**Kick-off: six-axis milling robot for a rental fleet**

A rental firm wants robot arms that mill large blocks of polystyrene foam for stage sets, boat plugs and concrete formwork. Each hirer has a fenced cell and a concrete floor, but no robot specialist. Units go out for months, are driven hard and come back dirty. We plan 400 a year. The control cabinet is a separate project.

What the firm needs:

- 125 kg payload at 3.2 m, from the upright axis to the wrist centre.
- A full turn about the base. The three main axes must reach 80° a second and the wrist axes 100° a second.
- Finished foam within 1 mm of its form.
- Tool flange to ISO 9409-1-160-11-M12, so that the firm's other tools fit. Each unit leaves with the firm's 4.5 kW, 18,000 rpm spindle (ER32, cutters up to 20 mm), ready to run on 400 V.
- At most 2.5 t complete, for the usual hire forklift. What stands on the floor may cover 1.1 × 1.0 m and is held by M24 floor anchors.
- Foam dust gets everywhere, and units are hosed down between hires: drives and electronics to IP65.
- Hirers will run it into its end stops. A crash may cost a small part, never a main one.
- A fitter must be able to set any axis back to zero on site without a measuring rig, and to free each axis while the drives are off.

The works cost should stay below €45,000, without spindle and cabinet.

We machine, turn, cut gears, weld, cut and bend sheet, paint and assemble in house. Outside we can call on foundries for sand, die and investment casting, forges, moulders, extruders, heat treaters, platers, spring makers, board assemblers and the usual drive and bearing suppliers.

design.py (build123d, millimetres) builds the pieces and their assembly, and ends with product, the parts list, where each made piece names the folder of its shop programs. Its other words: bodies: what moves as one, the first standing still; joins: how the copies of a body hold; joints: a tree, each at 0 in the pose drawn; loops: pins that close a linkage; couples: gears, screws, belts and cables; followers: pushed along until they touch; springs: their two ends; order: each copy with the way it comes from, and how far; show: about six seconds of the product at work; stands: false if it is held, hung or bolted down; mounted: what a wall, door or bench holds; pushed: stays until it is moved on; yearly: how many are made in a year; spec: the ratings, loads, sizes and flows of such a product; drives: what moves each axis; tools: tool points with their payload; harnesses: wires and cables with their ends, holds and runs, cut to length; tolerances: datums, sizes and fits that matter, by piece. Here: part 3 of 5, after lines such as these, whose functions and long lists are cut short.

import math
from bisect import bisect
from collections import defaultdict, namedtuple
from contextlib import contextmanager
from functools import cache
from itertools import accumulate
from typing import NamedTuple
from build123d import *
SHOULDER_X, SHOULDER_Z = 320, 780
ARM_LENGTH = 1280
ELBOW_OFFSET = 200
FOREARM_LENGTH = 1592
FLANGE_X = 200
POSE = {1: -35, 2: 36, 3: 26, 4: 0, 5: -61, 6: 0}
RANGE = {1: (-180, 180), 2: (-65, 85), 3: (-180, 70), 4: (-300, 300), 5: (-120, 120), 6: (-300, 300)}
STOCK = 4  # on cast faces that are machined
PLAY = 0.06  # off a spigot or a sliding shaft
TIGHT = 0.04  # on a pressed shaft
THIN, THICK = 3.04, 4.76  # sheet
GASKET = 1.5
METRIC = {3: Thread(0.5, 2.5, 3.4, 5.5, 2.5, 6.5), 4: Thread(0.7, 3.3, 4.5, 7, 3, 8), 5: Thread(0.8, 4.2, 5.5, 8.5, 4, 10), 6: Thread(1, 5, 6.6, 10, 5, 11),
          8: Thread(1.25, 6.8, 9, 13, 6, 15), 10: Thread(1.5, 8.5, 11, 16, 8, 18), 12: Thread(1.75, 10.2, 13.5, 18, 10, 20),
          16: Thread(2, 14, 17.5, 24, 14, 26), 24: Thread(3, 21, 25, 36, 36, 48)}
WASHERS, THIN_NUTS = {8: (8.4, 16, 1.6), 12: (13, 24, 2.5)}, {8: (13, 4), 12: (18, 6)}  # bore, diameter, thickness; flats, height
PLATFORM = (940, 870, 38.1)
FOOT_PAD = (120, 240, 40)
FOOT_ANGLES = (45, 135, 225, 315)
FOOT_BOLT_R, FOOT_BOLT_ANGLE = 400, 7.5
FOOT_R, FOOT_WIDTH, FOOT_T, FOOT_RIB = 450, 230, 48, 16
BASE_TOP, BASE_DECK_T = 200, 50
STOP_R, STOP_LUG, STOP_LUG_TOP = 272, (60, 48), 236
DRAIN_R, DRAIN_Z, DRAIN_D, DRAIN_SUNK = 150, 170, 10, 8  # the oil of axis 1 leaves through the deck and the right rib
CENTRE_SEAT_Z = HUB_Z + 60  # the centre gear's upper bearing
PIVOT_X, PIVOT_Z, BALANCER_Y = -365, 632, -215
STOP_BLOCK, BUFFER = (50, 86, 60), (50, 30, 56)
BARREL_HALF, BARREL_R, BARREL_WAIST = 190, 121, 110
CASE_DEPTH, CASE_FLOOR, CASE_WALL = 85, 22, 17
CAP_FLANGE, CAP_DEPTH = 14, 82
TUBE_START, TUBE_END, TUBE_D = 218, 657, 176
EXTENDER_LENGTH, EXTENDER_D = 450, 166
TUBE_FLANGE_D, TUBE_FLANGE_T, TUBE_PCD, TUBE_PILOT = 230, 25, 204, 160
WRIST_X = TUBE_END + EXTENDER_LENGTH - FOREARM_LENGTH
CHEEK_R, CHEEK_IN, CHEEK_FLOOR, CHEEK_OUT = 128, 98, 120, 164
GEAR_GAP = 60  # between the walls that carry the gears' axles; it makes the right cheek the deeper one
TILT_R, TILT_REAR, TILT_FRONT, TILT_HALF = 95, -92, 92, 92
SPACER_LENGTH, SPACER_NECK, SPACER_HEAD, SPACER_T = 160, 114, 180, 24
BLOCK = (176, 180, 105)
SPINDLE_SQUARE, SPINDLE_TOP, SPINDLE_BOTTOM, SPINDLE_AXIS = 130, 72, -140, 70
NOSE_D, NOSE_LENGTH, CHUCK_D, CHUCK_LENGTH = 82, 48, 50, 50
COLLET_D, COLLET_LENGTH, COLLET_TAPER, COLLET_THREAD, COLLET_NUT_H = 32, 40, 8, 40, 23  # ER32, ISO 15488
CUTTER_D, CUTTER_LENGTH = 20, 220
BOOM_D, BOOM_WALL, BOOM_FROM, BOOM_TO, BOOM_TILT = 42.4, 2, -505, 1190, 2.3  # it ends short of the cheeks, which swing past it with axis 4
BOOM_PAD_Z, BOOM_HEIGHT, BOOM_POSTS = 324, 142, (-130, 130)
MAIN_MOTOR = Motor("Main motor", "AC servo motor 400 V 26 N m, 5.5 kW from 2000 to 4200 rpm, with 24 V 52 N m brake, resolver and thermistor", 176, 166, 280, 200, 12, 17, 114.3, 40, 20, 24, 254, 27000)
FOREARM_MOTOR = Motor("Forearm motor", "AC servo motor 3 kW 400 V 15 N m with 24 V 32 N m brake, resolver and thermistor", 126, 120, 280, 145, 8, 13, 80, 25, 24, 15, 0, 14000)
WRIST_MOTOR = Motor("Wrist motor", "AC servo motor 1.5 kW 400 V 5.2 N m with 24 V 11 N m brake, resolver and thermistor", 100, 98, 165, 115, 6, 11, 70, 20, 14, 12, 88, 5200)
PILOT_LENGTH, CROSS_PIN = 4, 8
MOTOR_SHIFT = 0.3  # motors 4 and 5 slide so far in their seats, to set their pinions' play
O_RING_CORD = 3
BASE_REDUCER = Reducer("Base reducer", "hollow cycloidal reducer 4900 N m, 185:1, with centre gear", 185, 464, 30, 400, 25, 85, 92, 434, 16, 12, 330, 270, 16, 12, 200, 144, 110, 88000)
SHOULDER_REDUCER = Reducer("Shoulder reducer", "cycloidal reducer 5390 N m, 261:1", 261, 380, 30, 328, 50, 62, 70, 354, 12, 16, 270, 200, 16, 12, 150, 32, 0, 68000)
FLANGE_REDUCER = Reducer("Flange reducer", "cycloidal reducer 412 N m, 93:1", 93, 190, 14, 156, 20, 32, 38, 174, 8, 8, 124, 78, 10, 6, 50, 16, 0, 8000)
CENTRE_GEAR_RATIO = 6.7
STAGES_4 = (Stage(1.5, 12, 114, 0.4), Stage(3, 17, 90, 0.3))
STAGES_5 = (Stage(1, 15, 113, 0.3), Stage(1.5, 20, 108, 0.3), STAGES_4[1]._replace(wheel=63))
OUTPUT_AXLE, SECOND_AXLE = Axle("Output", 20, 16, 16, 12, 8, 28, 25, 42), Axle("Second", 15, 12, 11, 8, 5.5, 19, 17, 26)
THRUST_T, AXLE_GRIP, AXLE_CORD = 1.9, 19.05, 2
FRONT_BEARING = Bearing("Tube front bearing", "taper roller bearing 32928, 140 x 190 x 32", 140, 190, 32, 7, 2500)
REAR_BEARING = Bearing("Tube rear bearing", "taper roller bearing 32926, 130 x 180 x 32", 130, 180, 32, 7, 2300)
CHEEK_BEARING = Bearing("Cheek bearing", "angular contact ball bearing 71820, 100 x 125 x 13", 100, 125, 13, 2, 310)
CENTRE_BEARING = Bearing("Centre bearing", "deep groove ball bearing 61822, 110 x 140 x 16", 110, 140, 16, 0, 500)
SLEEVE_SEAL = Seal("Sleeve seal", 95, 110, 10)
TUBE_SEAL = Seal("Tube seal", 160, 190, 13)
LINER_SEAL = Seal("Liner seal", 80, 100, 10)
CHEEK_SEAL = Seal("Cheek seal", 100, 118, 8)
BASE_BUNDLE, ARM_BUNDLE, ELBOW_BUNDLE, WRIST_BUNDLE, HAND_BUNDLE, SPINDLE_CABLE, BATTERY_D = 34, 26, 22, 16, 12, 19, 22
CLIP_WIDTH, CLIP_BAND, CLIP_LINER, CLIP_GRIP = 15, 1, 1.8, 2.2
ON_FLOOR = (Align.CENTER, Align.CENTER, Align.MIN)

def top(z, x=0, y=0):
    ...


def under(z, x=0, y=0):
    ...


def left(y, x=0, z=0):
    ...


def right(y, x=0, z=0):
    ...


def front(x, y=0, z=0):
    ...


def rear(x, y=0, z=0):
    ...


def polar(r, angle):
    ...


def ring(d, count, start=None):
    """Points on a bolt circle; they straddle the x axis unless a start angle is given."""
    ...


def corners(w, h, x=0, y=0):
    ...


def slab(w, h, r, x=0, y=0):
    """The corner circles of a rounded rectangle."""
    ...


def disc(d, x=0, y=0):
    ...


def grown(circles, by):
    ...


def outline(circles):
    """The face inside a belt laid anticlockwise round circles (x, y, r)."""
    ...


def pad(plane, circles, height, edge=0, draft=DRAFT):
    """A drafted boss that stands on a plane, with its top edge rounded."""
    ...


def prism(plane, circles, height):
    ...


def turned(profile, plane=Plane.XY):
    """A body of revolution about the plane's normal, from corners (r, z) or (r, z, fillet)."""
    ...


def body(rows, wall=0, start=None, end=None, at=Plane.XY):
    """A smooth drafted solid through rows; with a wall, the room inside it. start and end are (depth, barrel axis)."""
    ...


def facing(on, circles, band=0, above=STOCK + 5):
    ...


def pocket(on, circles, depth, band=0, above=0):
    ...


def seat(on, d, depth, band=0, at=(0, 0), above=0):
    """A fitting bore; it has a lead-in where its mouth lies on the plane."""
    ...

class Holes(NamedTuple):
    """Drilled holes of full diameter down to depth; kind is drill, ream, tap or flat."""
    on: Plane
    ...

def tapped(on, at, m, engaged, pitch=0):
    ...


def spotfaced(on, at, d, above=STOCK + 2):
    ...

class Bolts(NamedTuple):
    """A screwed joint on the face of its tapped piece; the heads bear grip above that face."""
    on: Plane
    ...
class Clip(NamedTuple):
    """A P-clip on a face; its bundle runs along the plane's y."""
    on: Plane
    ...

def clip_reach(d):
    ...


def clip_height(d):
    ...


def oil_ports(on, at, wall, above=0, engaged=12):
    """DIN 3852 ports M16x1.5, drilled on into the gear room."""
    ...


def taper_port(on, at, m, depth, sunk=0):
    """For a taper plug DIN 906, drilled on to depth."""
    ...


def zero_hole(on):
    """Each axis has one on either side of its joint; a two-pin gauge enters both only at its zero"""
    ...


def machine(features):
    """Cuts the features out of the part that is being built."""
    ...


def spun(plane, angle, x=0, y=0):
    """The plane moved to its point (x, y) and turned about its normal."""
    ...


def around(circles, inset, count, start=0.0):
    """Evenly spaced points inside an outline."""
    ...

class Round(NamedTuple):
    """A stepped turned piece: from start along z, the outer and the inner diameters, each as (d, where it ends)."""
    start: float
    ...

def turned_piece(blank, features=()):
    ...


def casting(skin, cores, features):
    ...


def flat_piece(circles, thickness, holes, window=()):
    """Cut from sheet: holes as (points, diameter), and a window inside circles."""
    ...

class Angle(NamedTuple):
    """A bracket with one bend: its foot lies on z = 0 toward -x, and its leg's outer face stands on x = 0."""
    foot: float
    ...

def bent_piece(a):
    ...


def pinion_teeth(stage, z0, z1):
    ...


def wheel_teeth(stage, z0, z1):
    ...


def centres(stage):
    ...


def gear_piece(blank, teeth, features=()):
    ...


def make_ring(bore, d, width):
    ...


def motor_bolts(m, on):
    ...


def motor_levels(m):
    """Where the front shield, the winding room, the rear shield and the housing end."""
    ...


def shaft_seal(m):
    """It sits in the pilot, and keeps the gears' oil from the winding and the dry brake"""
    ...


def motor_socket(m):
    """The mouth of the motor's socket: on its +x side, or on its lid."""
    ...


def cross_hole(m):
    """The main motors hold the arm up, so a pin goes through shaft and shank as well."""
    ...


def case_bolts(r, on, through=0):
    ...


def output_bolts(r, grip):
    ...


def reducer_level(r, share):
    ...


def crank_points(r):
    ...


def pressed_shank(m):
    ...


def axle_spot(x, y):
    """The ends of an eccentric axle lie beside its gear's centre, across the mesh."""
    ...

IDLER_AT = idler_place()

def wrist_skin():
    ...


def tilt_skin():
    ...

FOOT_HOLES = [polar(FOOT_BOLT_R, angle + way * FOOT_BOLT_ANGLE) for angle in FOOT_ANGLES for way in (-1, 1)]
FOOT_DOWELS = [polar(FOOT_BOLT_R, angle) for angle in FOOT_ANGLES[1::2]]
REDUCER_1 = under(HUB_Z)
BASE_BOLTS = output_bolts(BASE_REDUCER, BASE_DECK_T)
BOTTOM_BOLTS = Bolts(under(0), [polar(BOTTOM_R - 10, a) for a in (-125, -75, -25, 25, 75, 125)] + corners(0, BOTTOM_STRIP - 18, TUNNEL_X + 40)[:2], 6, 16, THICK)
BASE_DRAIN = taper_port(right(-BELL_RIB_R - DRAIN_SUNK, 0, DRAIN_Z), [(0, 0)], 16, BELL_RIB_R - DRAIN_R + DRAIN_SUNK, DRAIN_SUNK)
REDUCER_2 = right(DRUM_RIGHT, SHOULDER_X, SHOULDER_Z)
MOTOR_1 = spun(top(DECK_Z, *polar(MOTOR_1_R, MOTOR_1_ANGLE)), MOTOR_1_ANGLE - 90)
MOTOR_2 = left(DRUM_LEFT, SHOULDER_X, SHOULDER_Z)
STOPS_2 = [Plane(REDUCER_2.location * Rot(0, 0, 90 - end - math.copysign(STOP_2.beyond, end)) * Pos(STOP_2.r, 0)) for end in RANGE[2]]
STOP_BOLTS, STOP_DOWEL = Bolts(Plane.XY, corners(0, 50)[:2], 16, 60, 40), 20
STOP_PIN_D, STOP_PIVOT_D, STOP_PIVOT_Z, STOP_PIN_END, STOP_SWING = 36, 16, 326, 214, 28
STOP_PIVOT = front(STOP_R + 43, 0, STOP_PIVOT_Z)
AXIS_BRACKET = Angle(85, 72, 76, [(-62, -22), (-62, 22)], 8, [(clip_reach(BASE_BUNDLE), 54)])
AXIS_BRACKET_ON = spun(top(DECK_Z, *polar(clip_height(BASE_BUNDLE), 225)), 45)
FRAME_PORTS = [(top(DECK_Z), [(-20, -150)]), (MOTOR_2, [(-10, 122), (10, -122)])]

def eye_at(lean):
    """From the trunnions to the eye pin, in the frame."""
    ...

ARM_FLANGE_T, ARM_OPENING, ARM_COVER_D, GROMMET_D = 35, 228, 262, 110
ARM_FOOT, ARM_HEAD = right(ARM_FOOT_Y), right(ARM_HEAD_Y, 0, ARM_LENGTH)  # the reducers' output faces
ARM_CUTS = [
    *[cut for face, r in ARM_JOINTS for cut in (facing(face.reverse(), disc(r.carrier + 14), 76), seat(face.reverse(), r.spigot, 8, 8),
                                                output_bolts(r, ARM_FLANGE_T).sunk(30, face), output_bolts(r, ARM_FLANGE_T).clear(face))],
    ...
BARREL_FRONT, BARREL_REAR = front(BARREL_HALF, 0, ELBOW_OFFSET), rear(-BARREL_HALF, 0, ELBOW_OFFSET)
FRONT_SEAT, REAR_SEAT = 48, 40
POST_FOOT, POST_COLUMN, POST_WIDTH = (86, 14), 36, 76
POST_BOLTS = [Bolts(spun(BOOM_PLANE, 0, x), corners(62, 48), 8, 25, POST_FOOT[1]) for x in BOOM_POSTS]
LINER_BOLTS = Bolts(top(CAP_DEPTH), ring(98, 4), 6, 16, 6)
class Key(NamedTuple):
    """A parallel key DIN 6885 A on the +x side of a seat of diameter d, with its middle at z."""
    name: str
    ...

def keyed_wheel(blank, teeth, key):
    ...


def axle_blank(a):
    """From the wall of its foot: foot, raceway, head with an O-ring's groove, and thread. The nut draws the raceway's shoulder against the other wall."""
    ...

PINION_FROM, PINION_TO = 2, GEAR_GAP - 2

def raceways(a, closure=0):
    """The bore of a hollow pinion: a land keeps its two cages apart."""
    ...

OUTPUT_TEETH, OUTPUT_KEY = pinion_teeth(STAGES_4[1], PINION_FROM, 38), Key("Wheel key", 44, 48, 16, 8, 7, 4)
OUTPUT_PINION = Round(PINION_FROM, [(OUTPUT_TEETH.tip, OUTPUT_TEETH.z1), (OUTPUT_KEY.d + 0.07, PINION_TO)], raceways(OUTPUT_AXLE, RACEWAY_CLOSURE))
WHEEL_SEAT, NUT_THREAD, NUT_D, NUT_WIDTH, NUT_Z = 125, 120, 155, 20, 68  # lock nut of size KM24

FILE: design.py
# The tube wheel goes on hot, and the nut sets the bearings before it grips; its fit holds 3400 N m, so the key is as low as the thin shaft asks.
TUBE_KEY, WHEEL_SHRINK = Key("Tube key", WHEEL_SEAT, 25.5, 63, 18, 11, 7), 0.09
TUBE_WHEEL_TEETH = wheel_teeth(STAGES_4[1], 49, 82)
IDLER_WHEEL_TEETH, PINION_4_TEETH = wheel_teeth(STAGES_4[0], OUTPUT_TEETH.z1, PINION_TO), pinion_teeth(STAGES_4[0], 26, 48)
TUBE_WHEEL = Round(REAR_BEARING.width - REAR_SEAT, [(144, TUBE_WHEEL_TEETH.z0), (TUBE_WHEEL_TEETH.tip, TUBE_WHEEL_TEETH.z1)], [(WHEEL_SEAT, NUT_Z), (NUT_D + 35, TUBE_WHEEL_TEETH.z1)])
IDLER_WHEEL = Round(OUTPUT_TEETH.z1, [(IDLER_WHEEL_TEETH.tip, PINION_TO)], [(OUTPUT_KEY.d, PINION_TO)])
PINION_4 = Round(FOREARM_MOTOR.end - 2 * FOREARM_MOTOR.shank, [(pressed_shank(FOREARM_MOTOR), PINION_4_TEETH.z0), (PINION_4_TEETH.tip, PINION_4_TEETH.z1)])
CABLE_LINER = Round(-CAP_DEPTH - 20, [(LINER_SEAL.bore, 0), (112, LINER_BOLTS.grip)], [(70, LINER_BOLTS.grip)])
SHAFT_TAIL = NUT_Z + NUT_WIDTH + 1
SHAFT_NOSE = -BARREL_HALF - TUBE_START
TUBE_SHAFT = Round(SHAFT_NOSE, [(TUBE_FLANGE_D, SHAFT_NOSE + TUBE_FLANGE_T), (TUBE_SEAL.bore, FRONT_SEAT - FRONT_BEARING.width - 2 * BARREL_HALF),
                                (FRONT_BEARING.bore + TIGHT, FRONT_SEAT + 2 - 2 * BARREL_HALF), (134, -REAR_SEAT - 4), (REAR_BEARING.bore + TIGHT / 2, -10),
                                (WHEEL_SEAT + WHEEL_SHRINK, 61), (NUT_THREAD - 3, 66), (NUT_THREAD, SHAFT_TAIL)],
                   [(TUBE_PILOT, SHAFT_NOSE + 6), (94, SHAFT_TAIL - 12), (LINER_SEAL.d, SHAFT_TAIL)])
TUBE_BOLTS, TUBE_DOWEL = Bolts(Plane.XY, ring(TUBE_PCD, 10), 12, 45, TUBE_FLANGE_T), [(-TUBE_PCD / 2, 0)]


def dowel_holes(on, at):
    """For the dowels 12 x 30 of forearm, wrist and tool."""
    return Holes(on, at, 12, 16, "ream")


TUBE_SHAFT_HOLES = [TUBE_BOLTS._replace(on=under(SHAFT_NOSE), length=50).tapped(), dowel_holes(spun(under(SHAFT_NOSE), 180), TUBE_DOWEL),
                    zero_hole(rear(-TUBE_FLANGE_D / 2, 0, SHAFT_NOSE + 12))]


def make_tube_shaft():
    return turned_piece(TUBE_SHAFT, [TUBE_KEY.pocket(), *TUBE_SHAFT_HOLES])


def make_tube_wheel():
    return keyed_wheel(TUBE_WHEEL, TUBE_WHEEL_TEETH, TUBE_KEY)


def make_output_pinion():
    return gear_piece(OUTPUT_PINION, OUTPUT_TEETH, [OUTPUT_KEY.pocket()])


def make_idler_wheel():
    return keyed_wheel(IDLER_WHEEL, IDLER_WHEEL_TEETH, OUTPUT_KEY)


def make_forearm_pinion():
    return gear_piece(PINION_4, PINION_4_TEETH)


def make_cable_liner():
    return turned_piece(CABLE_LINER, [LINER_BOLTS.clear()])


def make_lock_nut():
    with BuildPart() as nut:
        add(turned([(NUT_THREAD / 2, 0), (69, 0), (NUT_D / 2, 5), (NUT_D / 2, NUT_WIDTH), (NUT_THREAD / 2, NUT_WIDTH)]))
        with PolarLocations(NUT_D / 2, 4):
            Box(10, 12, 3 * NUT_WIDTH, mode=Mode.SUBTRACT)
    return nut.part


# ================================================================ forearm
TUBE_LENGTH, TUBE_BORE, EXTENDER_BORE = TUBE_END - TUBE_START, 150, 142
SPOOL_END = [(TUBE_PILOT - PLAY, 0), (TUBE_FLANGE_D, TUBE_FLANGE_T)]
FOREARM_TUBE = Round(-5, [*SPOOL_END, (TUBE_D, TUBE_LENGTH - TUBE_FLANGE_T), (TUBE_FLANGE_D, TUBE_LENGTH)], [(TUBE_BORE, TUBE_LENGTH - 6), (TUBE_PILOT, TUBE_LENGTH)])
EXTENDER = Round(-5, [*SPOOL_END, (EXTENDER_D, EXTENDER_LENGTH - TUBE_FLANGE_T), (TUBE_FLANGE_D, EXTENDER_LENGTH), (TUBE_PILOT - PLAY, EXTENDER_LENGTH + 5)],
                 [(EXTENDER_BORE, EXTENDER_LENGTH + 5)])
TUBE_PAD = front(TUBE_D / 2 + 18, 0, TUBE_LENGTH - 92)  # for the user's equipment
FOREARM_TUBE_CUTS = [TUBE_BOLTS.clear(), TUBE_BOLTS._replace(on=top(TUBE_LENGTH), length=53).tapped(), tapped(TUBE_PAD, corners(50, 50), 10, 12),
                     *[dowel_holes(end, TUBE_DOWEL) for end in (under(0), top(TUBE_LENGTH))]]
EXTENDER_CUTS = [TUBE_BOLTS.clear(), TUBE_BOLTS.clear(under(EXTENDER_LENGTH)), *[dowel_holes(end, TUBE_DOWEL) for end in (under(0), top(EXTENDER_LENGTH))]]


def tube_pad():
    return pad(TUBE_PAD.offset(-30), slab(82, 82, 12), 30, edge=3, draft=3)


def extender_rib():
    return pad(front(EXTENDER_D / 2 - 3, 0, EXTENDER_LENGTH - 160), slab(22, 230, 10), 13, edge=4, draft=12)


def make_forearm_tube():
    return casting([FOREARM_TUBE.solid(), tube_pad()], [], FOREARM_TUBE_CUTS)


def make_extender():
    return casting([EXTENDER.solid(), extender_rib()], [], EXTENDER_CUTS)


# ================================================================ wrist; its gears lie in the right cheek, with z out from the middle
def shaft_behind(at, stage, y):
    return at[0] - math.sqrt(centres(stage) ** 2 - (y - at[1]) ** 2), y


THIRD_AT = shaft_behind((0, 0), STAGES_5[2], 8)
SECOND_AT = shaft_behind(THIRD_AT, STAGES_5[1], -30)
MOTOR_5_X = shaft_behind(SECOND_AT, STAGES_5[0], 0)[0]
CHEEK_OUTLINE = [(0, 0, 114), (MOTOR_5_X, 0, 106)]
GEAR_SIDE, CABLE_SIDE = right(0), spun(left(0), 180)
CHEEKS = ((GEAR_SIDE, CHEEK_FLOOR + GEAR_GAP), (CABLE_SIDE, CHEEK_OUT))
GEAR_LID_T, LID_CHAMFER, PLATE_5_D, PLATE_5_T = AXLE_GRIP, 2, 170, 16
GEAR_LID_BOLTS = Bolts(GEAR_SIDE.offset(CHEEK_FLOOR + GEAR_GAP), around(CHEEK_OUTLINE, 8.5, 12), 6, 25, 13)
CABLE_LID_BOLTS = Bolts(CABLE_SIDE.offset(CHEEK_OUT), around(CHEEK_OUTLINE, 9, 8), 6, 16, THIN + GASKET)
HUB_COVER_D, HUB_COVER_BOLTS = 96, Bolts(top(THIN), ring(76, 6), 5, 8, THIN)
LID_DOWELS = [(THIRD_AT[0], way * 102) for way in (1, -1)]
PLATE_5_ON = spun(GEAR_SIDE.offset(CHEEK_FLOOR - PLATE_5_T), 0, MOTOR_5_X)
PLATE_5_BOLTS, PLATE_5_DOWELS = Bolts(PLATE_5_ON, ring(153, 6), 6, 20, 10), ring(153, 2, 0)
MOTOR_5 = spun(under(0), 180)
WRIST_FACE = rear(WRIST_X)
WRIST_BRACKET = Angle(55, 52, 50, [(-46, -12), (-46, 12)], 6, [(clip_reach(WRIST_BUNDLE), 38)], t=THIN, radius=4)
WRIST_BRACKET_ON = spun(WRIST_FACE.offset(-6), 0, -clip_height(WRIST_BUNDLE))
CHEEK_CLIP = Clip(spun(CABLE_SIDE.offset(CHEEK_FLOOR - 1), 90, -185, -70), HAND_BUNDLE)
EQUIPMENT_HOLES = (left(142, -392), [(0, -40), (0, 40)])
WRIST_CUTS = [
    *[cut for side, out in CHEEKS for cut in (
        facing(side.offset(out), [(0, 0, CHEEK_R + 8), (-340, 70, 52), (-340, -70, 52)]),
        seat(side.offset(CHEEK_FLOOR), CHEEK_BEARING.d, CHEEK_BEARING.width, 10),
        seat(side.offset(CHEEK_FLOOR - CHEEK_BEARING.width), CHEEK_SEAL.d, 10, 6, above=1))],
    pocket(GEAR_LID_BOLTS.on, disc(198), 28, 6),  # lets the tilt wheel in
    seat(PLATE_5_ON.offset(PLATE_5_T), PLATE_5_D, PLATE_5_T, 20, above=1),  # only the plate has a lead-in
    PLATE_5_BOLTS.tapped(), Holes(PLATE_5_ON, PLATE_5_DOWELS, 6, 12, "ream"),
    facing(GEAR_SIDE.offset(CHEEK_FLOOR), disc(54, *THIRD_AT), above=STOCK), seat(GEAR_SIDE.offset(CHEEK_FLOOR), OUTPUT_AXLE.end, OUTPUT_AXLE.foot + 1, at=axle_spot(*THIRD_AT)),
    facing(WRIST_FACE, disc(250), 80), seat(WRIST_FACE, TUBE_PILOT, 6, 34),
    TUBE_BOLTS._replace(on=WRIST_FACE).tapped(), dowel_holes(spun(WRIST_FACE, 180), TUBE_DOWEL), WRIST_BRACKET.bolts(WRIST_BRACKET_ON, 12).tapped(),
    GEAR_LID_BOLTS.tapped(), Holes(GEAR_LID_BOLTS.on, LID_DOWELS, 8, 13, "ream"), CABLE_LID_BOLTS.tapped(),
    *CHEEK_CLIP.features(3), spotfaced(*EQUIPMENT_HOLES, 24, 29), tapped(*EQUIPMENT_HOLES, 12, 14)]
WRIST_ZERO = zero_hole(top(CHEEK_R - 1, 0, CHEEK_IN + 12))


@cache
def wrist_core():
    """The neck, the room of motor 5 and the pockets of both cheeks, with their prints."""
    ledge = CHEEK_FLOOR - 38
    with BuildPart() as core:
        add(turned([(0, WRIST_X - 72), (48, WRIST_X - 70), (48, WRIST_X + 28), (86, WRIST_X + 42, 12), (92, -300), (0, -300)], front(0)))
        add(prism(right(CHEEK_FLOOR + 5), disc(164, MOTOR_5_X), 30))  # motor 5 is changed through this window
        add(body([(-412, -84, 84, -84, 84, 2.4, 0), (-370, -122, 122, -97, 97, 3.5, 0), (-326, -122, 142, -100, 100, 5, 0)]))
        add(prism(GEAR_SIDE.offset(CHEEK_FLOOR - 12), grown(CHEEK_OUTLINE, 30), 60), mode=Mode.SUBTRACT)  # the wall that keeps the gears' oil from the neck
        add(prism(GEAR_SIDE.offset(ledge), disc(PLATE_5_D + 18, MOTOR_5_X), 30), mode=Mode.SUBTRACT)
        add(prism(right(CHEEK_FLOOR - 8), [(-233, 0, 86), (-236, 70, 36), (-320, 70, 33), (-320, -70, 33), (-236, -70, 36)], CHEEK_FLOOR - 8 + ledge))
        add(prism(right(0), disc(138, MOTOR_5_X), CHEEK_FLOOR + 5))
        for side, out in CHEEKS:
            add(pad(side.offset(out + 50), grown(CHEEK_OUTLINE, -16), -75, draft=1))
            add(pad(side.offset(CHEEK_FLOOR), CHEEK_OUTLINE, out - CHEEK_FLOOR - 20, edge=12))
        add(pad(GEAR_SIDE.offset(CHEEK_FLOOR - 1), disc(48, *THIRD_AT), STOCK, draft=10), mode=Mode.SUBTRACT)
        add(prism(right(CHEEK_FLOOR + 5), disc(CHEEK_SEAL.d - 2 * STOCK), 2 * CHEEK_FLOOR + 10))
    return core.part


def make_wrist_housing():
    return casting(wrist_skin(), [wrist_core()], [*WRIST_CUTS, WRIST_ZERO])


LID_PORTS = (top(GEAR_LID_T), [(-60, 72), (-280, -60)])
GEAR_LID_CUTS = [
    *[seat(under(0, *axle_spot(*at)), a.end, GEAR_LID_T + 0.5) for at, a in ((THIRD_AT, OUTPUT_AXLE), (SECOND_AT, SECOND_AXLE))],
    GEAR_LID_BOLTS.sunk(7), GEAR_LID_BOLTS.clear(), Holes(under(0), LID_DOWELS, 8, 13, "ream"), *oil_ports(*LID_PORTS, 22)]


def make_gear_lid():
    with BuildPart() as lid:
        extrude(outline(CHEEK_OUTLINE), amount=GEAR_LID_T)
        chamfer(lid.edges().group_by(Axis.Z)[-1], LID_CHAMFER)
        machine(GEAR_LID_CUTS)
    return lid.part


def make_cable_lid():
    with BuildPart() as lid:
        add(flat_piece(CHEEK_OUTLINE, THIN, [(CABLE_LID_BOLTS.at, METRIC[6].clear)], disc(56)))
        machine([HUB_COVER_BOLTS.tapped()])
    return lid.part


def make_hub_cover():
    """Over the hole through which motor 6's lead is inspected."""
    return flat_piece(disc(HUB_COVER_D), THIN, [(HUB_COVER_BOLTS.at, METRIC[5].clear)])


def make_cheek_gasket():
    return flat_piece(CHEEK_OUTLINE, GASKET, [(CABLE_LID_BOLTS.at, METRIC[6].clear)], grown(CHEEK_OUTLINE, -17))


def make_wrist_buffer():
    """The stop of axis 5"""
    return flat_piece(slab(40, 60, 5), 7, [])


def make_wrist_bracket():
    return bent_piece(WRIST_BRACKET)


HUB_SPIGOT = 60
HUB_BOLTS = Bolts(top(TILT_HALF), ring(80, 6), 10, 35, 20)
WHEEL_BOLTS = HUB_BOLTS._replace(length=55, grip=40)
HUB_DOWELS = ring(80, 2, 0)  # they alone hold the peak torque of axis 5
CHEEK_SHIM = 1  # peeled to the measured gap, for 0.02 of preload on the two bearings
TILT_WHEEL_TEETH = wheel_teeth(STAGES_5[2], CHEEK_FLOOR + 3, CHEEK_FLOOR + 36)
THIRD_WHEEL_TEETH, SECOND_SHAFT_TEETH = wheel_teeth(STAGES_5[1], OUTPUT_TEETH.z1, PINION_TO), pinion_teeth(STAGES_5[1], 36, PINION_TO)
SECOND_WHEEL_TEETH, PINION_5_TEETH = wheel_teeth(STAGES_5[0], 24, SECOND_SHAFT_TEETH.z0), pinion_teeth(STAGES_5[0], 23, 37)
TILT_WHEEL = Round(TILT_HALF - 5, [(HUB_SPIGOT - PLAY, TILT_HALF), (CHEEK_BEARING.bore, CHEEK_FLOOR), (110, TILT_WHEEL_TEETH.z0), (TILT_WHEEL_TEETH.tip, TILT_WHEEL_TEETH.z1)])
TRUNNION_FACE = top(CHEEK_FLOOR + CHEEK_SHIM + 5)
CABLE_TRUNNION = Round(TILT_HALF - 5, [(HUB_SPIGOT - PLAY, TILT_HALF), (CHEEK_BEARING.bore, CHEEK_FLOOR + CHEEK_SHIM), (110, TRUNNION_FACE.origin.Z)], [(50, CHEEK_FLOOR - 4), (57, TRUNNION_FACE.origin.Z)])
SECOND_KEY = Key("Small key", 26, 29.5, 10, 5, 5, 3)
SECOND_SHAFT = Round(PINION_FROM, [(25, 22), (SECOND_KEY.d + TIGHT, SECOND_SHAFT_TEETH.z0), (SECOND_SHAFT_TEETH.tip, PINION_TO)], raceways(SECOND_AXLE))
THIRD_WHEEL, SECOND_WHEEL = (Round(teeth.z0, [(teeth.tip, teeth.z1)], [(key.d, teeth.z1)]) for teeth, key in ((THIRD_WHEEL_TEETH, OUTPUT_KEY), (SECOND_WHEEL_TEETH, SECOND_KEY)))
PINION_5 = Round(WRIST_MOTOR.end - PLATE_5_T - 2 * WRIST_MOTOR.shank, [(pressed_shank(WRIST_MOTOR), PINION_5_TEETH.z0), (PINION_5_TEETH.tip, PINION_5_TEETH.z1)])
TILT_WHEEL_CUTS = [WHEEL_BOLTS.sunk(24, WHEEL_BOLTS.on), WHEEL_BOLTS.clear(WHEEL_BOLTS.on), dowel_holes(under(TILT_HALF), HUB_DOWELS)]
TRUNNION_CLIP = Clip(spun(spun(TRUNNION_FACE, -35, *polar(44, 180)), 0, -clip_reach(HAND_BUNDLE)), HAND_BUNDLE, 8)
CABLE_TRUNNION_CUTS = [HUB_BOLTS.sunk(14, HUB_BOLTS.on), HUB_BOLTS.clear(HUB_BOLTS.on), TRUNNION_CLIP.bolt.tapped()]
PLATE_5 = Round(0, [(PLATE_5_D - 2 * PLAY, PLATE_5_T)], [(WRIST_MOTOR.pilot + 2 * MOTOR_SHIFT, 5), (30, PLATE_5_T)])
PLATE_5_CUTS = [seat(top(PLATE_5_T, -MOTOR_5_X), SECOND_AXLE.end, SECOND_AXLE.foot + 1, at=axle_spot(*SECOND_AT)), Holes(top(PLATE_5_T), PLATE_5_DOWELS, 6, PLATE_5_T + 2, "ream"),
                PLATE_5_BOLTS.sunk(6), PLATE_5_BOLTS.clear(), motor_bolts(WRIST_MOTOR, MOTOR_5).tapped()]


def make_tilt_wheel():
    return gear_piece(TILT_WHEEL, TILT_WHEEL_TEETH, TILT_WHEEL_CUTS)


def make_cable_trunnion():
    return turned_piece(CABLE_TRUNNION, CABLE_TRUNNION_CUTS)


def make_third_wheel():
    return keyed_wheel(THIRD_WHEEL, THIRD_WHEEL_TEETH, OUTPUT_KEY)


def make_second_shaft():
    return gear_piece(SECOND_SHAFT, SECOND_SHAFT_TEETH, [SECOND_KEY.pocket()])


def make_second_wheel():
    return keyed_wheel(SECOND_WHEEL, SECOND_WHEEL_TEETH, SECOND_KEY)


def make_wrist_pinion():
    return gear_piece(PINION_5, PINION_5_TEETH)


def make_wrist_motor_plate():
    return turned_piece(PLATE_5, PLATE_5_CUTS)


# ---------------------------------------------------------------- tilting body and tool flange
PLATE_6_T, PLATE_6_SPIGOT = 42, 150
REDUCER_6 = front(TILT_FRONT + PLATE_6_T)
MOTOR_6 = under(-4)
TILT_BOLTS = case_bolts(FLANGE_REDUCER, front(TILT_FRONT), PLATE_6_T)
TILT_LID_BOLTS = Bolts(rear(TILT_REAR), ring(100, 4, 0), 5, 10, THIN)
TILT_CUTS = [
    facing(front(TILT_FRONT), disc(2 * TILT_R + 14), 50), seat(front(TILT_FRONT), PLATE_6_SPIGOT, 5, 22), TILT_BOLTS.tapped(),
    facing(rear(TILT_REAR), disc(146), 36), TILT_LID_BOLTS.tapped(),
    *[cut for side in (GEAR_SIDE.offset(TILT_HALF), CABLE_SIDE.offset(TILT_HALF)) for cut in (
        facing(side, disc(122)), seat(side, HUB_SPIGOT, 6), HUB_BOLTS._replace(on=side).tapped())],
    dowel_holes(GEAR_SIDE.offset(TILT_HALF), HUB_DOWELS), pocket(CABLE_SIDE.offset(TILT_HALF - 6), disc(50), 32)]
TILT_ZERO = zero_hole(top(57, 0, TILT_HALF - 26))
PLATE_6 = Round(-4, [(PLATE_6_SPIGOT - PLAY, 0), (2 * TILT_R, PLATE_6_T)], [(WRIST_MOTOR.pilot, 13), (142, PLATE_6_T - 21), (FLANGE_REDUCER.pilot, PLATE_6_T)])
PLATE_6_PORTS = [taper_port(side, [(0, 0)], 10, 28) for side in (left(TILT_R, 0, 15), right(-TILT_R, 0, 15))]  # fill and drain of axis 6
PLATE_6_CUTS = [TILT_BOLTS._replace(grip=PLATE_6_T).clear(), motor_bolts(WRIST_MOTOR, MOTOR_6).tapped(), *PLATE_6_PORTS, zero_hole(left(TILT_R, 0, PLATE_6_T - 9))]
# ISO 9409-1-160-11-M12: eleven M12 and a dowel on 160, and a recess of 100
FLANGE_D, FLANGE_PCD, FLANGE_RECESS = 200, 160, 100
FLANGE_T = FLANGE_X - TILT_FRONT - PLATE_6_T - FLANGE_REDUCER.out
FLANGE_BOLTS = output_bolts(FLANGE_REDUCER, 10)
FLANGE_DOWEL, *FLANGE_THREADS = ring(FLANGE_PCD, 12, 90)
TOOL_FLANGE = Round(0, [(FLANGE_REDUCER.carrier, 6), (FLANGE_D, FLANGE_T)], [(FLANGE_REDUCER.spigot, FLANGE_T - 8), (FLANGE_RECESS, FLANGE_T)])
TOOL_FLANGE_CUTS = [FLANGE_BOLTS.sunk(10), FLANGE_BOLTS.clear(), tapped(top(FLANGE_T), FLANGE_THREADS, 12, FLANGE_T - 6), dowel_holes(top(FLANGE_T), [FLANGE_DOWEL])]
FLANGE_ZERO = zero_hole(left(FLANGE_D / 2, 0, FLANGE_T - 11))


@cache
def tilt_core():
    with BuildPart() as core:
        add(pad(front(TILT_FRONT + 60), slab(114, 114, 26), TILT_REAR + 12 - TILT_FRONT - 60, edge=3, draft=0.3))
        add(prism(front(0), disc(80), TILT_REAR - 50))
    return core.part


def make_tilt_body():
    return casting(tilt_skin(), [tilt_core()], [*TILT_CUTS, TILT_ZERO])


def make_tilt_lid():
    return flat_piece(disc(116), THIN, [(TILT_LID_BOLTS.at, METRIC[5].clear)])


def make_flange_motor_plate():
    return turned_piece(PLATE_6, PLATE_6_CUTS)


def make_tool_flange():
    return turned_piece(TOOL_FLANGE, [*TOOL_FLANGE_CUTS, FLANGE_ZERO])


# ================================================================ spindle and boom
SPACER_BOLTS = Bolts(top(FLANGE_T), FLANGE_THREADS[::3] + FLANGE_THREADS[1::3], 12, 45, SPACER_T)
BLOCK_SPIGOT, BLOCK_DOWEL, SPINDLE_DOWELS = 80, polar(73, 45), corners(152, 0, 0, -35)[1:3]
BLOCK_BOLTS = Bolts(top(SPACER_LENGTH), ring(146, 4, 0), 12, 80, 60)
SPINDLE_BOLTS = Bolts(top(BLOCK[2]), corners(152, 110, 0, -15), 10, 30, 12)
SPACER = Round(-6, [(FLANGE_RECESS - PLAY, 0), (FLANGE_D, SPACER_T), (SPACER_NECK, SPACER_LENGTH - SPACER_T), (SPACER_HEAD, SPACER_LENGTH),
                    (BLOCK_SPIGOT - PLAY, SPACER_LENGTH + 5)], [(60, SPACER_LENGTH + 5)])
SPACER_CUTS = [*[Holes(end, SPACER_BOLTS.at, METRIC[12].clear, SPACER_T + 1) for end in (under(0), BLOCK_BOLTS.on)],  # the key reaches the screws through the head
               dowel_holes(under(0, *FLANGE_DOWEL), [(0, 0)]), dowel_holes(BLOCK_BOLTS.on, [BLOCK_DOWEL]), BLOCK_BOLTS._replace(length=84).tapped()]
BLOCK_CLIP = Clip(left(BLOCK[1] / 2, 0, 25), SPINDLE_CABLE)
BLOCK_CUTS = [seat(under(0), BLOCK_SPIGOT, 6), pocket(top(BLOCK[2]), slab(104, 104, 30), 60), BLOCK_BOLTS.sunk(BLOCK[2] - BLOCK_BOLTS.grip), BLOCK_BOLTS.clear(),
              dowel_holes(under(0, *BLOCK_DOWEL), [(0, 0)]), Holes(SPINDLE_BOLTS.on, SPINDLE_DOWELS, 8, 14, "ream"), SPINDLE_BOLTS.tapped(), BLOCK_CLIP.bolt.tapped()]
SPINDLE_ON = left(0, 0, SPINDLE_AXIS)  # the spindle's axis over the block's face; the cutter points along its -z
SPINDLE_PLUG = top(-24, 0, SPINDLE_SQUARE / 2 + 16)


def make_spacer():
    return turned_piece(SPACER, SPACER_CUTS)


def make_spindle_block():
    with BuildPart() as block:
        Box(*BLOCK, align=ON_FLOOR)
        machine(BLOCK_CUTS)
    return block.part


def make_spindle_body():
    half, nose = SPINDLE_SQUARE / 2, SPINDLE_BOTTOM - NOSE_LENGTH
    with BuildPart() as spindle:
        with BuildSketch(top(SPINDLE_BOTTOM)) as square:
            Rectangle(SPINDLE_SQUARE, SPINDLE_SQUARE)
            chamfer(square.vertices(), 14)
        extrude(amount=SPINDLE_TOP - SPINDLE_BOTTOM - 24)
        add(pad(top(SPINDLE_TOP - 24), slab(SPINDLE_SQUARE - 4, SPINDLE_SQUARE - 4, 30), 24, edge=14, draft=10))  # fan cowl
        with Locations(top(SPINDLE_TOP)), GridLocations(12, 0, 6, 1):
            Box(5, 64, 8, mode=Mode.SUBTRACT)
        add(Round(nose, [(NOSE_D, SPINDLE_BOTTOM - 8), (NOSE_D + 24, SPINDLE_BOTTOM + 1)]).solid())
        add(pad(left(half - 1, 0, -86), slab(84, 100, 10), 33, edge=6))  # terminal box
        add(prism(SPINDLE_PLUG, disc(26), -16))
        foot = Plane(SPINDLE_ON.location.inverse())
        add(prism(foot, slab(BLOCK[0], 134, 6, 0, -15), SPINDLE_BOLTS.grip))
        machine([SPINDLE_BOLTS.clear(foot), Holes(foot.offset(SPINDLE_BOLTS.grip), SPINDLE_DOWELS, 8, SPINDLE_BOLTS.grip)])
        add(turned([(0, nose), (20.05, nose), (20.05, -110.1), (31, -110.1), (31, 10.1), (12.55, 10.1), (12.55, 42), (0, 42)]), mode=Mode.SUBTRACT)
    return spindle.part


CHUCK_TIP, COLLET_GAUGE = SPINDLE_BOTTOM - NOSE_LENGTH - CHUCK_LENGTH, 10  # the shaft's mouth lies so far behind the collet's face


def collet_r(z):
    return COLLET_D / 2 - (z - COLLET_GAUGE) * math.tan(math.radians(COLLET_TAPER))


def make_spindle_shaft():
    """Rotor, and shaft with the collet's taper."""
    with BuildPart() as shaft:
        add(Round(CHUCK_TIP + COLLET_GAUGE, [(COLLET_THREAD, CHUCK_TIP + COLLET_NUT_H + 2), (37, CHUCK_TIP + COLLET_NUT_H + 5), (40, -110), (61, 10), (25, 40)]).solid())
        add(turned([(0, 0), (collet_r(0), 0), (collet_r(46), 46), (0, 52)], top(CHUCK_TIP)), mode=Mode.SUBTRACT)
        with Locations(top(CHUCK_TIP + 38)), GridLocations(46, 0, 2, 1):  # flats for the second spanner
            Box(10, 40, 12, mode=Mode.SUBTRACT)
    return shaft.part


COLLET_NOSE = [(13.5, 0), (collet_r(5.5), 5.5)]


def make_collet():
    bore = (CUTTER_D - TIGHT) / 2  # its jaws are drawn shut by the nut
    with BuildPart() as collet:
        add(turned([(bore, 0), *COLLET_NOSE, (collet_r(COLLET_LENGTH), COLLET_LENGTH), (bore, COLLET_LENGTH)]))
        for z, start in ((-6, 0), (6, 30)):  # slit from both ends
            with Locations(top(z)), PolarLocations(COLLET_D / 2, 6, start):
                Box(COLLET_D / 2, 0.8, COLLET_LENGTH, align=ON_FLOOR, mode=Mode.SUBTRACT)
    return collet.part


def make_collet_nut():
    with BuildPart() as nut:
        add(turned([(COLLET_THREAD / 2, COLLET_NUT_H), (COLLET_THREAD / 2, COLLET_NOSE[1][1]), *COLLET_NOSE[::-1], (CHUCK_D / 2 - 3, 0), (CHUCK_D / 2, 3), (CHUCK_D / 2, COLLET_NUT_H)]))
        with PolarLocations(CHUCK_D / 2, 6):
            Box(5, 6, COLLET_NUT_H, mode=Mode.SUBTRACT)
    return nut.part


def make_cutter():
    with BuildPart() as cutter:
        add(turned([(0, -CUTTER_LENGTH), (CUTTER_D / 2, -CUTTER_LENGTH, 3), (CUTTER_D / 2, 0), (0, 0)]))
        with Locations(top(-CUTTER_LENGTH)), PolarLocations(CUTTER_D / 2, 4, 45):  # flutes
            Cylinder(4.5, 280, mode=Mode.SUBTRACT)
    return cutter.part


CLAMP_GAP, CLAMP_HEIGHT = 2, 30
CLAMP_BOLTS = Bolts(top(BOOM_HEIGHT - CLAMP_GAP / 2), corners(0, 59)[:2], 8, 45, CLAMP_HEIGHT + CLAMP_GAP)
POST_BLOCK = (POST_FOOT[0], POST_WIDTH, BOOM_HEIGHT - CLAMP_GAP / 2)
POST_CUTS = [*[pocket(side(way * POST_FOOT[0] / 2, 0, POST_FOOT[1] + 70), slab(POST_WIDTH + 20, 140, 9), (POST_FOOT[0] - POST_COLUMN) / 2) for side, way in ((front, 1), (rear, -1))],
             pocket(front(POST_COLUMN / 2, 0, BOOM_HEIGHT), disc(BOOM_D), POST_COLUMN + 1), Holes(under(0), POST_BOLTS[0].at, METRIC[8].clear, POST_FOOT[1] + 1), CLAMP_BOLTS.tapped()]
CLAMP_BLOCK = (POST_COLUMN, POST_WIDTH, CLAMP_HEIGHT)
CLAMP_CUTS = [pocket(front(POST_COLUMN / 2, 0, -CLAMP_GAP / 2), disc(BOOM_D), POST_COLUMN + 1), CLAMP_BOLTS._replace(grip=CLAMP_HEIGHT).clear()]


def make_boom():
    return make_ring(BOOM_D - 2 * BOOM_WALL, BOOM_D, BOOM_TO - BOOM_FROM)


def make_boom_bush():
    """Rounds the boom's mouth for the cable that slides in it"""
    r = (BOOM_D + TIGHT) / 2 - BOOM_WALL
    with BuildPart() as bush:
        add(turned([(r - 1.5, -16), (r - 0.5, -16), (r, -14), (r, 0), (r + 4, 0), (r + 4, 5, 2), (r - 1.5, 5, 3)]))
    return bush.part


def make_boom_post():
    with BuildPart() as post:
        Box(*POST_BLOCK, align=ON_FLOOR)
        machine(POST_CUTS)
    return post.part


def make_boom_clamp():
    with BuildPart() as clamp:
        Box(*CLAMP_BLOCK, align=ON_FLOOR)
        machine(CLAMP_CUTS)
    return clamp.part


# ================================================================ where each copy stands, and the order of assembly
BASE = Pos(0, 0, PLATFORM[2] + FOOT_PAD[2]) * Rot(0, 0, 180 - POSE[1])
FRAME = BASE * Rot(0, 0, POSE[1])
ARM = FRAME * Pos(SHOULDER_X, 0, SHOULDER_Z) * Rot(0, POSE[2], 0)
ELBOW = ARM * Pos(0, 0, ARM_LENGTH) * Rot(0, POSE[3], 0)
TUBE = ELBOW * Pos(0, 0, ELBOW_OFFSET) * Rot(POSE[4], 0, 0)
WRIST = TUBE * Pos(FOREARM_LENGTH, 0, 0)
TILT = WRIST * Rot(0, POSE[5], 0)
HAND = TILT * Rot(POSE[6], 0, 0)
BALANCER = FRAME * Pos(PIVOT_X, BALANCER_Y, PIVOT_Z) * Rot(0, -math.degrees(math.atan2(eye_at(POSE[2]).Z, eye_at(POSE[2]).X)), 0)

PLACES, BODIES, JOINS, ORDER, JOINTS, COUPLES = defaultdict(list), defaultdict(list), [], [[]], [], []
ROTORS, SOCKETS, CLIPS = {}, {}, {}
# Machined faces that shut an oil room get flange sealant, and threads without a lock nut get locking compound; neither is a piece


def on(frame, plane):
    return frame * plane.location


def point(place, x=0, y=0, z=0):
    return [round(v, 3) for v in (place * Pos(x, y, z)).position]


def way(place, x=0, y=0, z=1):
    return [round(v, 6) for v in (place * Pos(x, y, z)).position - place.position]


def stand(body_name, piece, *places):
    """Adds copies of a piece to a body, and gives their names."""
    names = [f"{piece}-{len(PLACES[piece]) + k + 1}" for k in range(len(places))]
    PLACES[piece] += places
    BODIES[body_name] += names
    return names


def put(names, place, travel):
    """A step: the copies come along the place's z, from below it if travel is negative; or by a list of moves, from the place outward."""
    if isinstance(travel, list):
        ORDER[-1].append({"put": names, "path": [way(place, *move) for move in travel]})
    else:
        ORDER[-1].append({"put": names, "from": way(place, z=math.copysign(1, travel)), "travel": abs(travel)})


def fit(body_name, piece, place, travel, to=None, join="press"):
    name, = stand(body_name, piece, place)
    put([name], place, travel)
    if to:
        JOINS.append([name, to, join])
    return name


@contextmanager
def aside(group, place, travel):
    """What is fitted within is built aside, and then put in as one."""
    ORDER.append([])
    yield
    steps = ORDER.pop()
    ORDER[-1].append({"group": group, "steps": steps})
    put(["@" + group], place, travel)


def put_inward(names, place, spots, travel):
    """Steps: each copy comes in toward the place's axis, and then down onto its spot."""
    for name, (x, y) in zip(names, spots):
        put([name], place, [(0, 0, travel), (2 * x, 2 * y, 0)])


def screw(body_name, frame, bolts, inward=False, travel=None):
    heads = on(frame, bolts.on.offset(bolts.grip))
    names = stand(body_name, f"Screw M{bolts.m}x{bolts.length:g}", *[heads * Pos(*p) for p in bolts.at])
    if inward:
        put_inward(names, heads, bolts.at, bolts.length + 6)
    else:
        put(names, heads, travel or bolts.length + 2)


def dowel(body_name, d, length, place, at, into, depth):
    for p in at:
        fit(body_name, f"Dowel {d}x{length}", place * Pos(*p, -depth), length, into)


def diamond_pin(body_name, d, length, place, at, into, depth, mate=(0, 0)):
    """It bears only across the line to its mate, which is a round dowel or the spigot on the place's axis."""
    toward = math.degrees(math.atan2(at[1] - mate[1], at[0] - mate[0]))
    fit(body_name, f"Diamond pin {d}x{length}", place * Pos(*at, -depth) * Rot(0, 0, toward), length, into)


def locating_pair(body_name, d, length, place, at, into, depth):
    dowel(body_name, d, length, place, at[:1], into, depth)
    diamond_pin(body_name, d, length, place, at[1], into, depth, at[0])

def plug(body_name, frame, ports):
    face = on(frame, ports[0])
    put(stand(body_name, "Oil plug", *[face * Pos(*p) for p in ports[1]]), face, 20)


def taper_plug(body_name, frame, port, sunk=0):
    face = on(frame, port.on.offset(-sunk))
    put(stand(body_name, f"Taper plug M{port.thread[0]}", *[face * Pos(*p) for p in port.at]), face, 15 + sunk)


def end_stops(body_name, frame, planes, housing, ways):
    """Each block sits on a dowel under two screws, with its buffer toward the lug."""
    for plane, toward in zip(planes, ways):
        place = on(frame, plane)
        dowel(body_name, STOP_DOWEL, 2 * STOP_DOWEL, place, [(0, 0)], housing, STOP_DOWEL)
        block = fit(body_name, "Stop block", place, 30)
        screw(body_name, place, STOP_BOLTS)
        fit(body_name, "Buffer", place * Pos(0, toward * (STOP_BLOCK[1] + BUFFER[1]) / 2, STOP_BLOCK[2] - BUFFER[2]), 60, block, "glue")


def clip(body_name, frame, c, hold, from_behind=False, travel=None):
    """A clip is bent round the laid bundle, and screwed down."""
    place = on(frame, c.on)
    names = stand(body_name, f"Clip {c.d} band", place) + stand(body_name, f"Clip {c.d} liner", place)
    put(names, place, travel or 12)
    faces = [spun(c.on, 0, *c.bolt.at[0]).offset(CLIP_GRIP), spun(c.on, 0, *c.bolt.at[0]).offset(-c.sheet).reverse()]
    head, nut = faces[::-1] if from_behind else faces
    screw(body_name, frame, Bolts(head, [(0, 0)], 6, c.length, 0), travel=travel)
    if c.sheet:
        fit(body_name, "Nut M6", on(frame, nut), 12)
    CLIPS[hold] = {"by": names[1], "after": names[1], "at": point(place, z=clip_height(c.d)), "along": way(place, 0, 1, 0)}


def bracket(body_name, piece, frame, plane, angle, length):
    fit(body_name, piece, on(frame, plane), 20)
    screw(body_name, frame, angle.bolts(plane, length))


def bearing(b, place, travel, housing, shaft):
    """housing and shaft are each (body, the copy that the ring is pressed to, or None)."""
    names = stand(housing[0], f"{b.name} outer ring", place) + stand(shaft[0], f"{b.name} inner ring", place)
    put(names, place, travel)
    JOINS.extend([name, to, "press"] for name, (_, to) in zip(names, (housing, shaft)) if to)


def cheek_bearing(side, hub):
    """It is pressed onto its hub at the bench."""
    bearing(CHEEK_BEARING, on(WRIST, side.offset(CHEEK_FLOOR - CHEEK_BEARING.width)), -40, ("forearm", "Wrist housing-1"), ("tilt", hub))


def hinge(name, fixed, moves, place, **more):
    JOINTS.append({"name": name, "type": "hinge", "on": fixed, "moves": moves, "at": point(place), "axis": way(place), **more})


def couple(follows, drive, ratio, between, **more):
    """ratio is about a common direction of both axes."""
    a, b = (Vector(next(j["axis"] for j in JOINTS if j["name"] == name)) for name in (follows, drive))
    COUPLES.append({"follows": follows, "drive": drive, "ratio": ratio * round(a.dot(b)), "between": between, **more})


def motor(axis, m, body_name, place, pinion, pinion_place, travel):
    """A motor with its shaft seal and O-ring; gives the name of its pinion, which is pressed in while the lid is off and the rotor's tail stands on the anvil."""
    shield, room, wall, _ = motor_levels(m)
    names = [stand(body_name, f"{m.name} {part}", place)[0] for part in ("housing", "stator", "brake", "resolver", "lid")]
    names += stand(body_name, f"{m.name} bearing", place * Pos(0, 0, 4), place * Pos(0, 0, room)) + stand(f"rotor {axis}", f"{m.name} rotor", place)
    put(names[:4] + names[5:], place, 50)
    fit(body_name, shaft_seal(m).name, place * Pos(0, 0, -PILOT_LENGTH), -m.end - 10, names[0])
    fit(body_name, f"{m.name} O-ring", place * Pos(0, 0, 0.4 * O_RING_CORD), -20)
    gear = fit(f"rotor {axis}", pinion, pinion_place, travel, names[-1])
    put([names[4]], place, 60)
    hinge(f"motor {axis}", body_name, f"rotor {axis}", place)
    ROTORS[axis] = [names[1], names[-1]]
    SOCKETS[axis] = (names[0 if m is WRIST_MOTOR else 4], on(place, motor_socket(m)))
    return gear


def reducer(r, case_body, carrier_body, place, turn):
    """A reducer whose carrier stands turned against its case."""
    carrier, level = place * Rot(0, 0, turn), lambda share: Pos(0, 0, reducer_level(r, share))
    put([*stand(case_body, f"{r.name} case", place), *stand(case_body, f"{r.name} bearing", place * level(0.01), place * level(0.65)),
         *stand(case_body, f"{r.name} seal", place * level(0.86)), *stand(carrier_body, f"{r.name} carrier", carrier),
         *stand(carrier_body, f"{r.name} disc", carrier * level(0.22), carrier * level(0.43)),
         *stand(carrier_body, f"{r.name} crank", *[carrier * Pos(*p) for p in crank_points(r)])], place, r.rear + 60)


def input_gear(axis, r, m, body_name, place, drive=None):
    gear = motor(axis, m, body_name, place, f"{r.name} input gear", place, -2 * m.shank - 10)
    for hole in cross_hole(m):
        dowel(f"rotor {axis}", hole.d, m.shaft, on(place, hole.on), hole.at, gear, m.shaft)
    joint, ratio, driven = drive or (f"axis {axis}", r.ratio, f"{r.name} crank-1")
    couple(f"motor {axis}", joint, ratio, [gear, driven], unit=True)


def meshing(stage, wheel_at, pinion_at, wheel_turn=0):
    """How far a pinion is turned for its teeth to lie in the wheel's gaps."""
    toward = math.degrees(math.atan2(pinion_at[1] - wheel_at[1], pinion_at[0] - wheel_at[0]))
    return (toward + 180 + 180 / stage.pinion + (toward - wheel_turn) * stage.wheel / stage.pinion) % 360


def layshaft(body_name, carrier, a, wall, turn, pinion, wheel, key, wheel_travel, travel=100):
    """A hollow pinion with its wheel, on the needles and washers of its axle, which stands in a wall."""
    place, axle = wall * Rot(0, 0, turn), wall * Pos(*axle_spot(0, 0)) * Rot(0, 0, 90)
    with aside(body_name, wall, travel):
        shaft = fit(body_name, pinion, place, 10)
        fit(body_name, key.name, on(place, key.on), 10, shaft)
        fit(body_name, wheel, place, wheel_travel, shaft)
        fit(body_name, f"{a.name} bearing", wall * Pos(0, 0, PINION_FROM + 0.1), -30)
        fit(body_name, f"{a.name} bearing", wall * Pos(0, 0, PINION_TO - a.cage_width - 0.1), 30)
        fit(carrier, f"{a.name} axle", axle, 80)
        fit(carrier, f"{a.name} washer", axle, -20)
        fit(carrier, f"{a.name} washer", axle * Pos(0, 0, GEAR_GAP - THRUST_T), 40)
        fit(carrier, f"{a.name} O-ring", axle * Pos(0, 0, axle_blank(a).outer[2][1] + 0.65 * AXLE_CORD), 25)
    hinge(body_name, carrier, body_name, wall * Pos(0, 0, GEAR_GAP / 2))


def lock_axle(carrier, a, wall):
    face = wall * Pos(*axle_spot(0, 0), GEAR_GAP + AXLE_GRIP)
    fit(carrier, f"Washer M{a.thread}", face, 20)
    fit(carrier, f"Thin nut M{a.thread}", face * Pos(0, 0, WASHERS[a.thread][2]), 20)


ACROSS, ALONG = left(0), front(0)
for number, fixed, moving, axis_place in ((1, "base", "frame", FRAME), (2, "frame", "lower arm", on(ARM, ACROSS)), (3, "lower arm", "elbow", on(ELBOW, ACROSS)),
                                          (4, "elbow", "forearm", on(TUBE, ALONG)), (5, "forearm", "tilt", on(TILT, ACROSS)), (6, "tilt", "hand", on(HAND, REDUCER_6))):
    hinge(f"axis {number}", fixed, moving, axis_place, range=[end - POSE[number] for end in RANGE[number]])

# ---------------------------------------------------------------- platform, base and frame
fit("base", "Platform", BASE * Pos(0, 0, -PLATFORM[2] - FOOT_PAD[2]), 10)
for angle in FOOT_ANGLES:  # fillet welds
    fit("base", "Foot pad", BASE * Rot(0, 0, angle) * Pos(FOOT_BOLT_R, 0, -FOOT_PAD[2]), 20, "Platform-1", "weld")
dowel("base", 20, 60, BASE, FOOT_DOWELS[:1], "Foot pad-2", FOOT_PAD[2])
fit("base", "Diamond pin", PLACES["Foot pad"][3], 60, "Foot pad-4")
STOP_PLACE = FRAME * Pos(STOP_R, 0, STOP_PIVOT_Z)
with aside("turret", BASE, 80):
    fit("frame", "Frame", FRAME, 10)
    fit("frame", "Cable sleeve", FRAME, -120, "Frame-1")
    fit("stop pin", "Stop pin", STOP_PLACE, -70)
    fit("frame", "Stop pivot", on(FRAME, STOP_PIVOT.offset(-80)), 80, "Frame-1")
    hinge("stop pin", "frame", "stop pin", on(STOP_PLACE, ALONG), range=[-STOP_SWING, STOP_SWING])
    hinge("centre gear", "frame", "centre gear", on(FRAME, REDUCER_1))
    centre_gear = ("centre gear", "Base reducer centre gear-1")
    with aside("reducer 1", on(FRAME, REDUCER_1), 190):
        reducer(BASE_REDUCER, "frame", "base", on(FRAME, REDUCER_1), POSE[1])
        with aside("centre gear", on(FRAME, REDUCER_1), -80):  # its bearings are pressed on at the bench
            fit("centre gear", "Base reducer centre gear", on(FRAME, REDUCER_1), 10)
            bearing(CENTRE_BEARING, FRAME * Pos(0, 0, CENTRE_SEAT_Z), 30, ("frame", "Frame-1"), centre_gear)
            bearing(CENTRE_BEARING, on(FRAME, REDUCER_1.offset(-BASE_REDUCER.rear)), 30, ("base", "Base reducer carrier-1"), centre_gear)
    couple("centre gear", "axis 1", -BASE_REDUCER.ratio / CENTRE_GEAR_RATIO, ["Base reducer centre gear-1", "Base reducer crank-1"], unit=True)
    screw("frame", FRAME, case_bolts(BASE_REDUCER, REDUCER_1))
    fit("base", SLEEVE_SEAL.name, on(BASE, under(BASE_TOP + 8)), 40, "Base reducer carrier-1")
    fit("base", "Base", BASE, -60)
    screw("base", on(BASE, REDUCER_1), BASE_BOLTS)
    taper_plug("base", BASE, BASE_DRAIN, DRAIN_SUNK)
    fit("base", "Bottom plate", on(BASE, BOTTOM_BOLTS.on), 10)
    screw("base", BASE, BOTTOM_BOLTS)
put_inward(stand("base", "Foot washer", *[BASE * Pos(*p, FOOT_T) for p in FOOT_HOLES]), BASE, FOOT_HOLES, 110)
put_inward(stand("base", "Foot bolt", *[BASE * Pos(*p, FOOT_T + 4) for p in FOOT_HOLES]), BASE, FOOT_HOLES, 170)
bracket("frame", "Axis bracket", FRAME, AXIS_BRACKET_ON, AXIS_BRACKET, 20)
reducer(SHOULDER_REDUCER, "frame", "lower arm", on(FRAME, REDUCER_2), -POSE[2])
screw("frame", FRAME, case_bolts(SHOULDER_REDUCER, REDUCER_2))
for ports in FRAME_PORTS:
    plug("frame", FRAME, ports)
with aside("drive 1", on(FRAME, MOTOR_1), 80):
    input_gear(1, BASE_REDUCER, MAIN_MOTOR, "frame", on(FRAME, MOTOR_1), ("centre gear", -CENTRE_GEAR_RATIO, "Base reducer centre gear-1"))
screw("frame", FRAME, motor_bolts(MAIN_MOTOR, MOTOR_1))
with aside("drive 2", on(FRAME, MOTOR_2), 140):
    input_gear(2, SHOULDER_REDUCER, MAIN_MOTOR, "frame", on(FRAME, MOTOR_2))
screw("frame", FRAME, motor_bolts(MAIN_MOTOR, MOTOR_2))
end_stops("frame", FRAME, STOPS_2, "Frame-1", (-1, 1))

# ---------------------------------------------------------------- lower arm
put(stand("lower arm", "Lower arm", ARM), on(ARM, ARM_FOOT), 80)
screw("lower arm", ARM, output_bolts(SHOULDER_REDUCER, ARM_FLANGE_T)._replace(on=ARM_FOOT))

# ---------------------------------------------------------------- elbow with the drives of axes 3 and 4
CASE = on(ELBOW, BARREL_REAR)
CAP = CASE * Pos(0, 0, CASE_DEPTH)
IDLER, IDLER_TURN = on(CASE, spun(under(CASE_DEPTH, *IDLER_AT), 180)), meshing(STAGES_4[1], (0, 0), IDLER_AT)
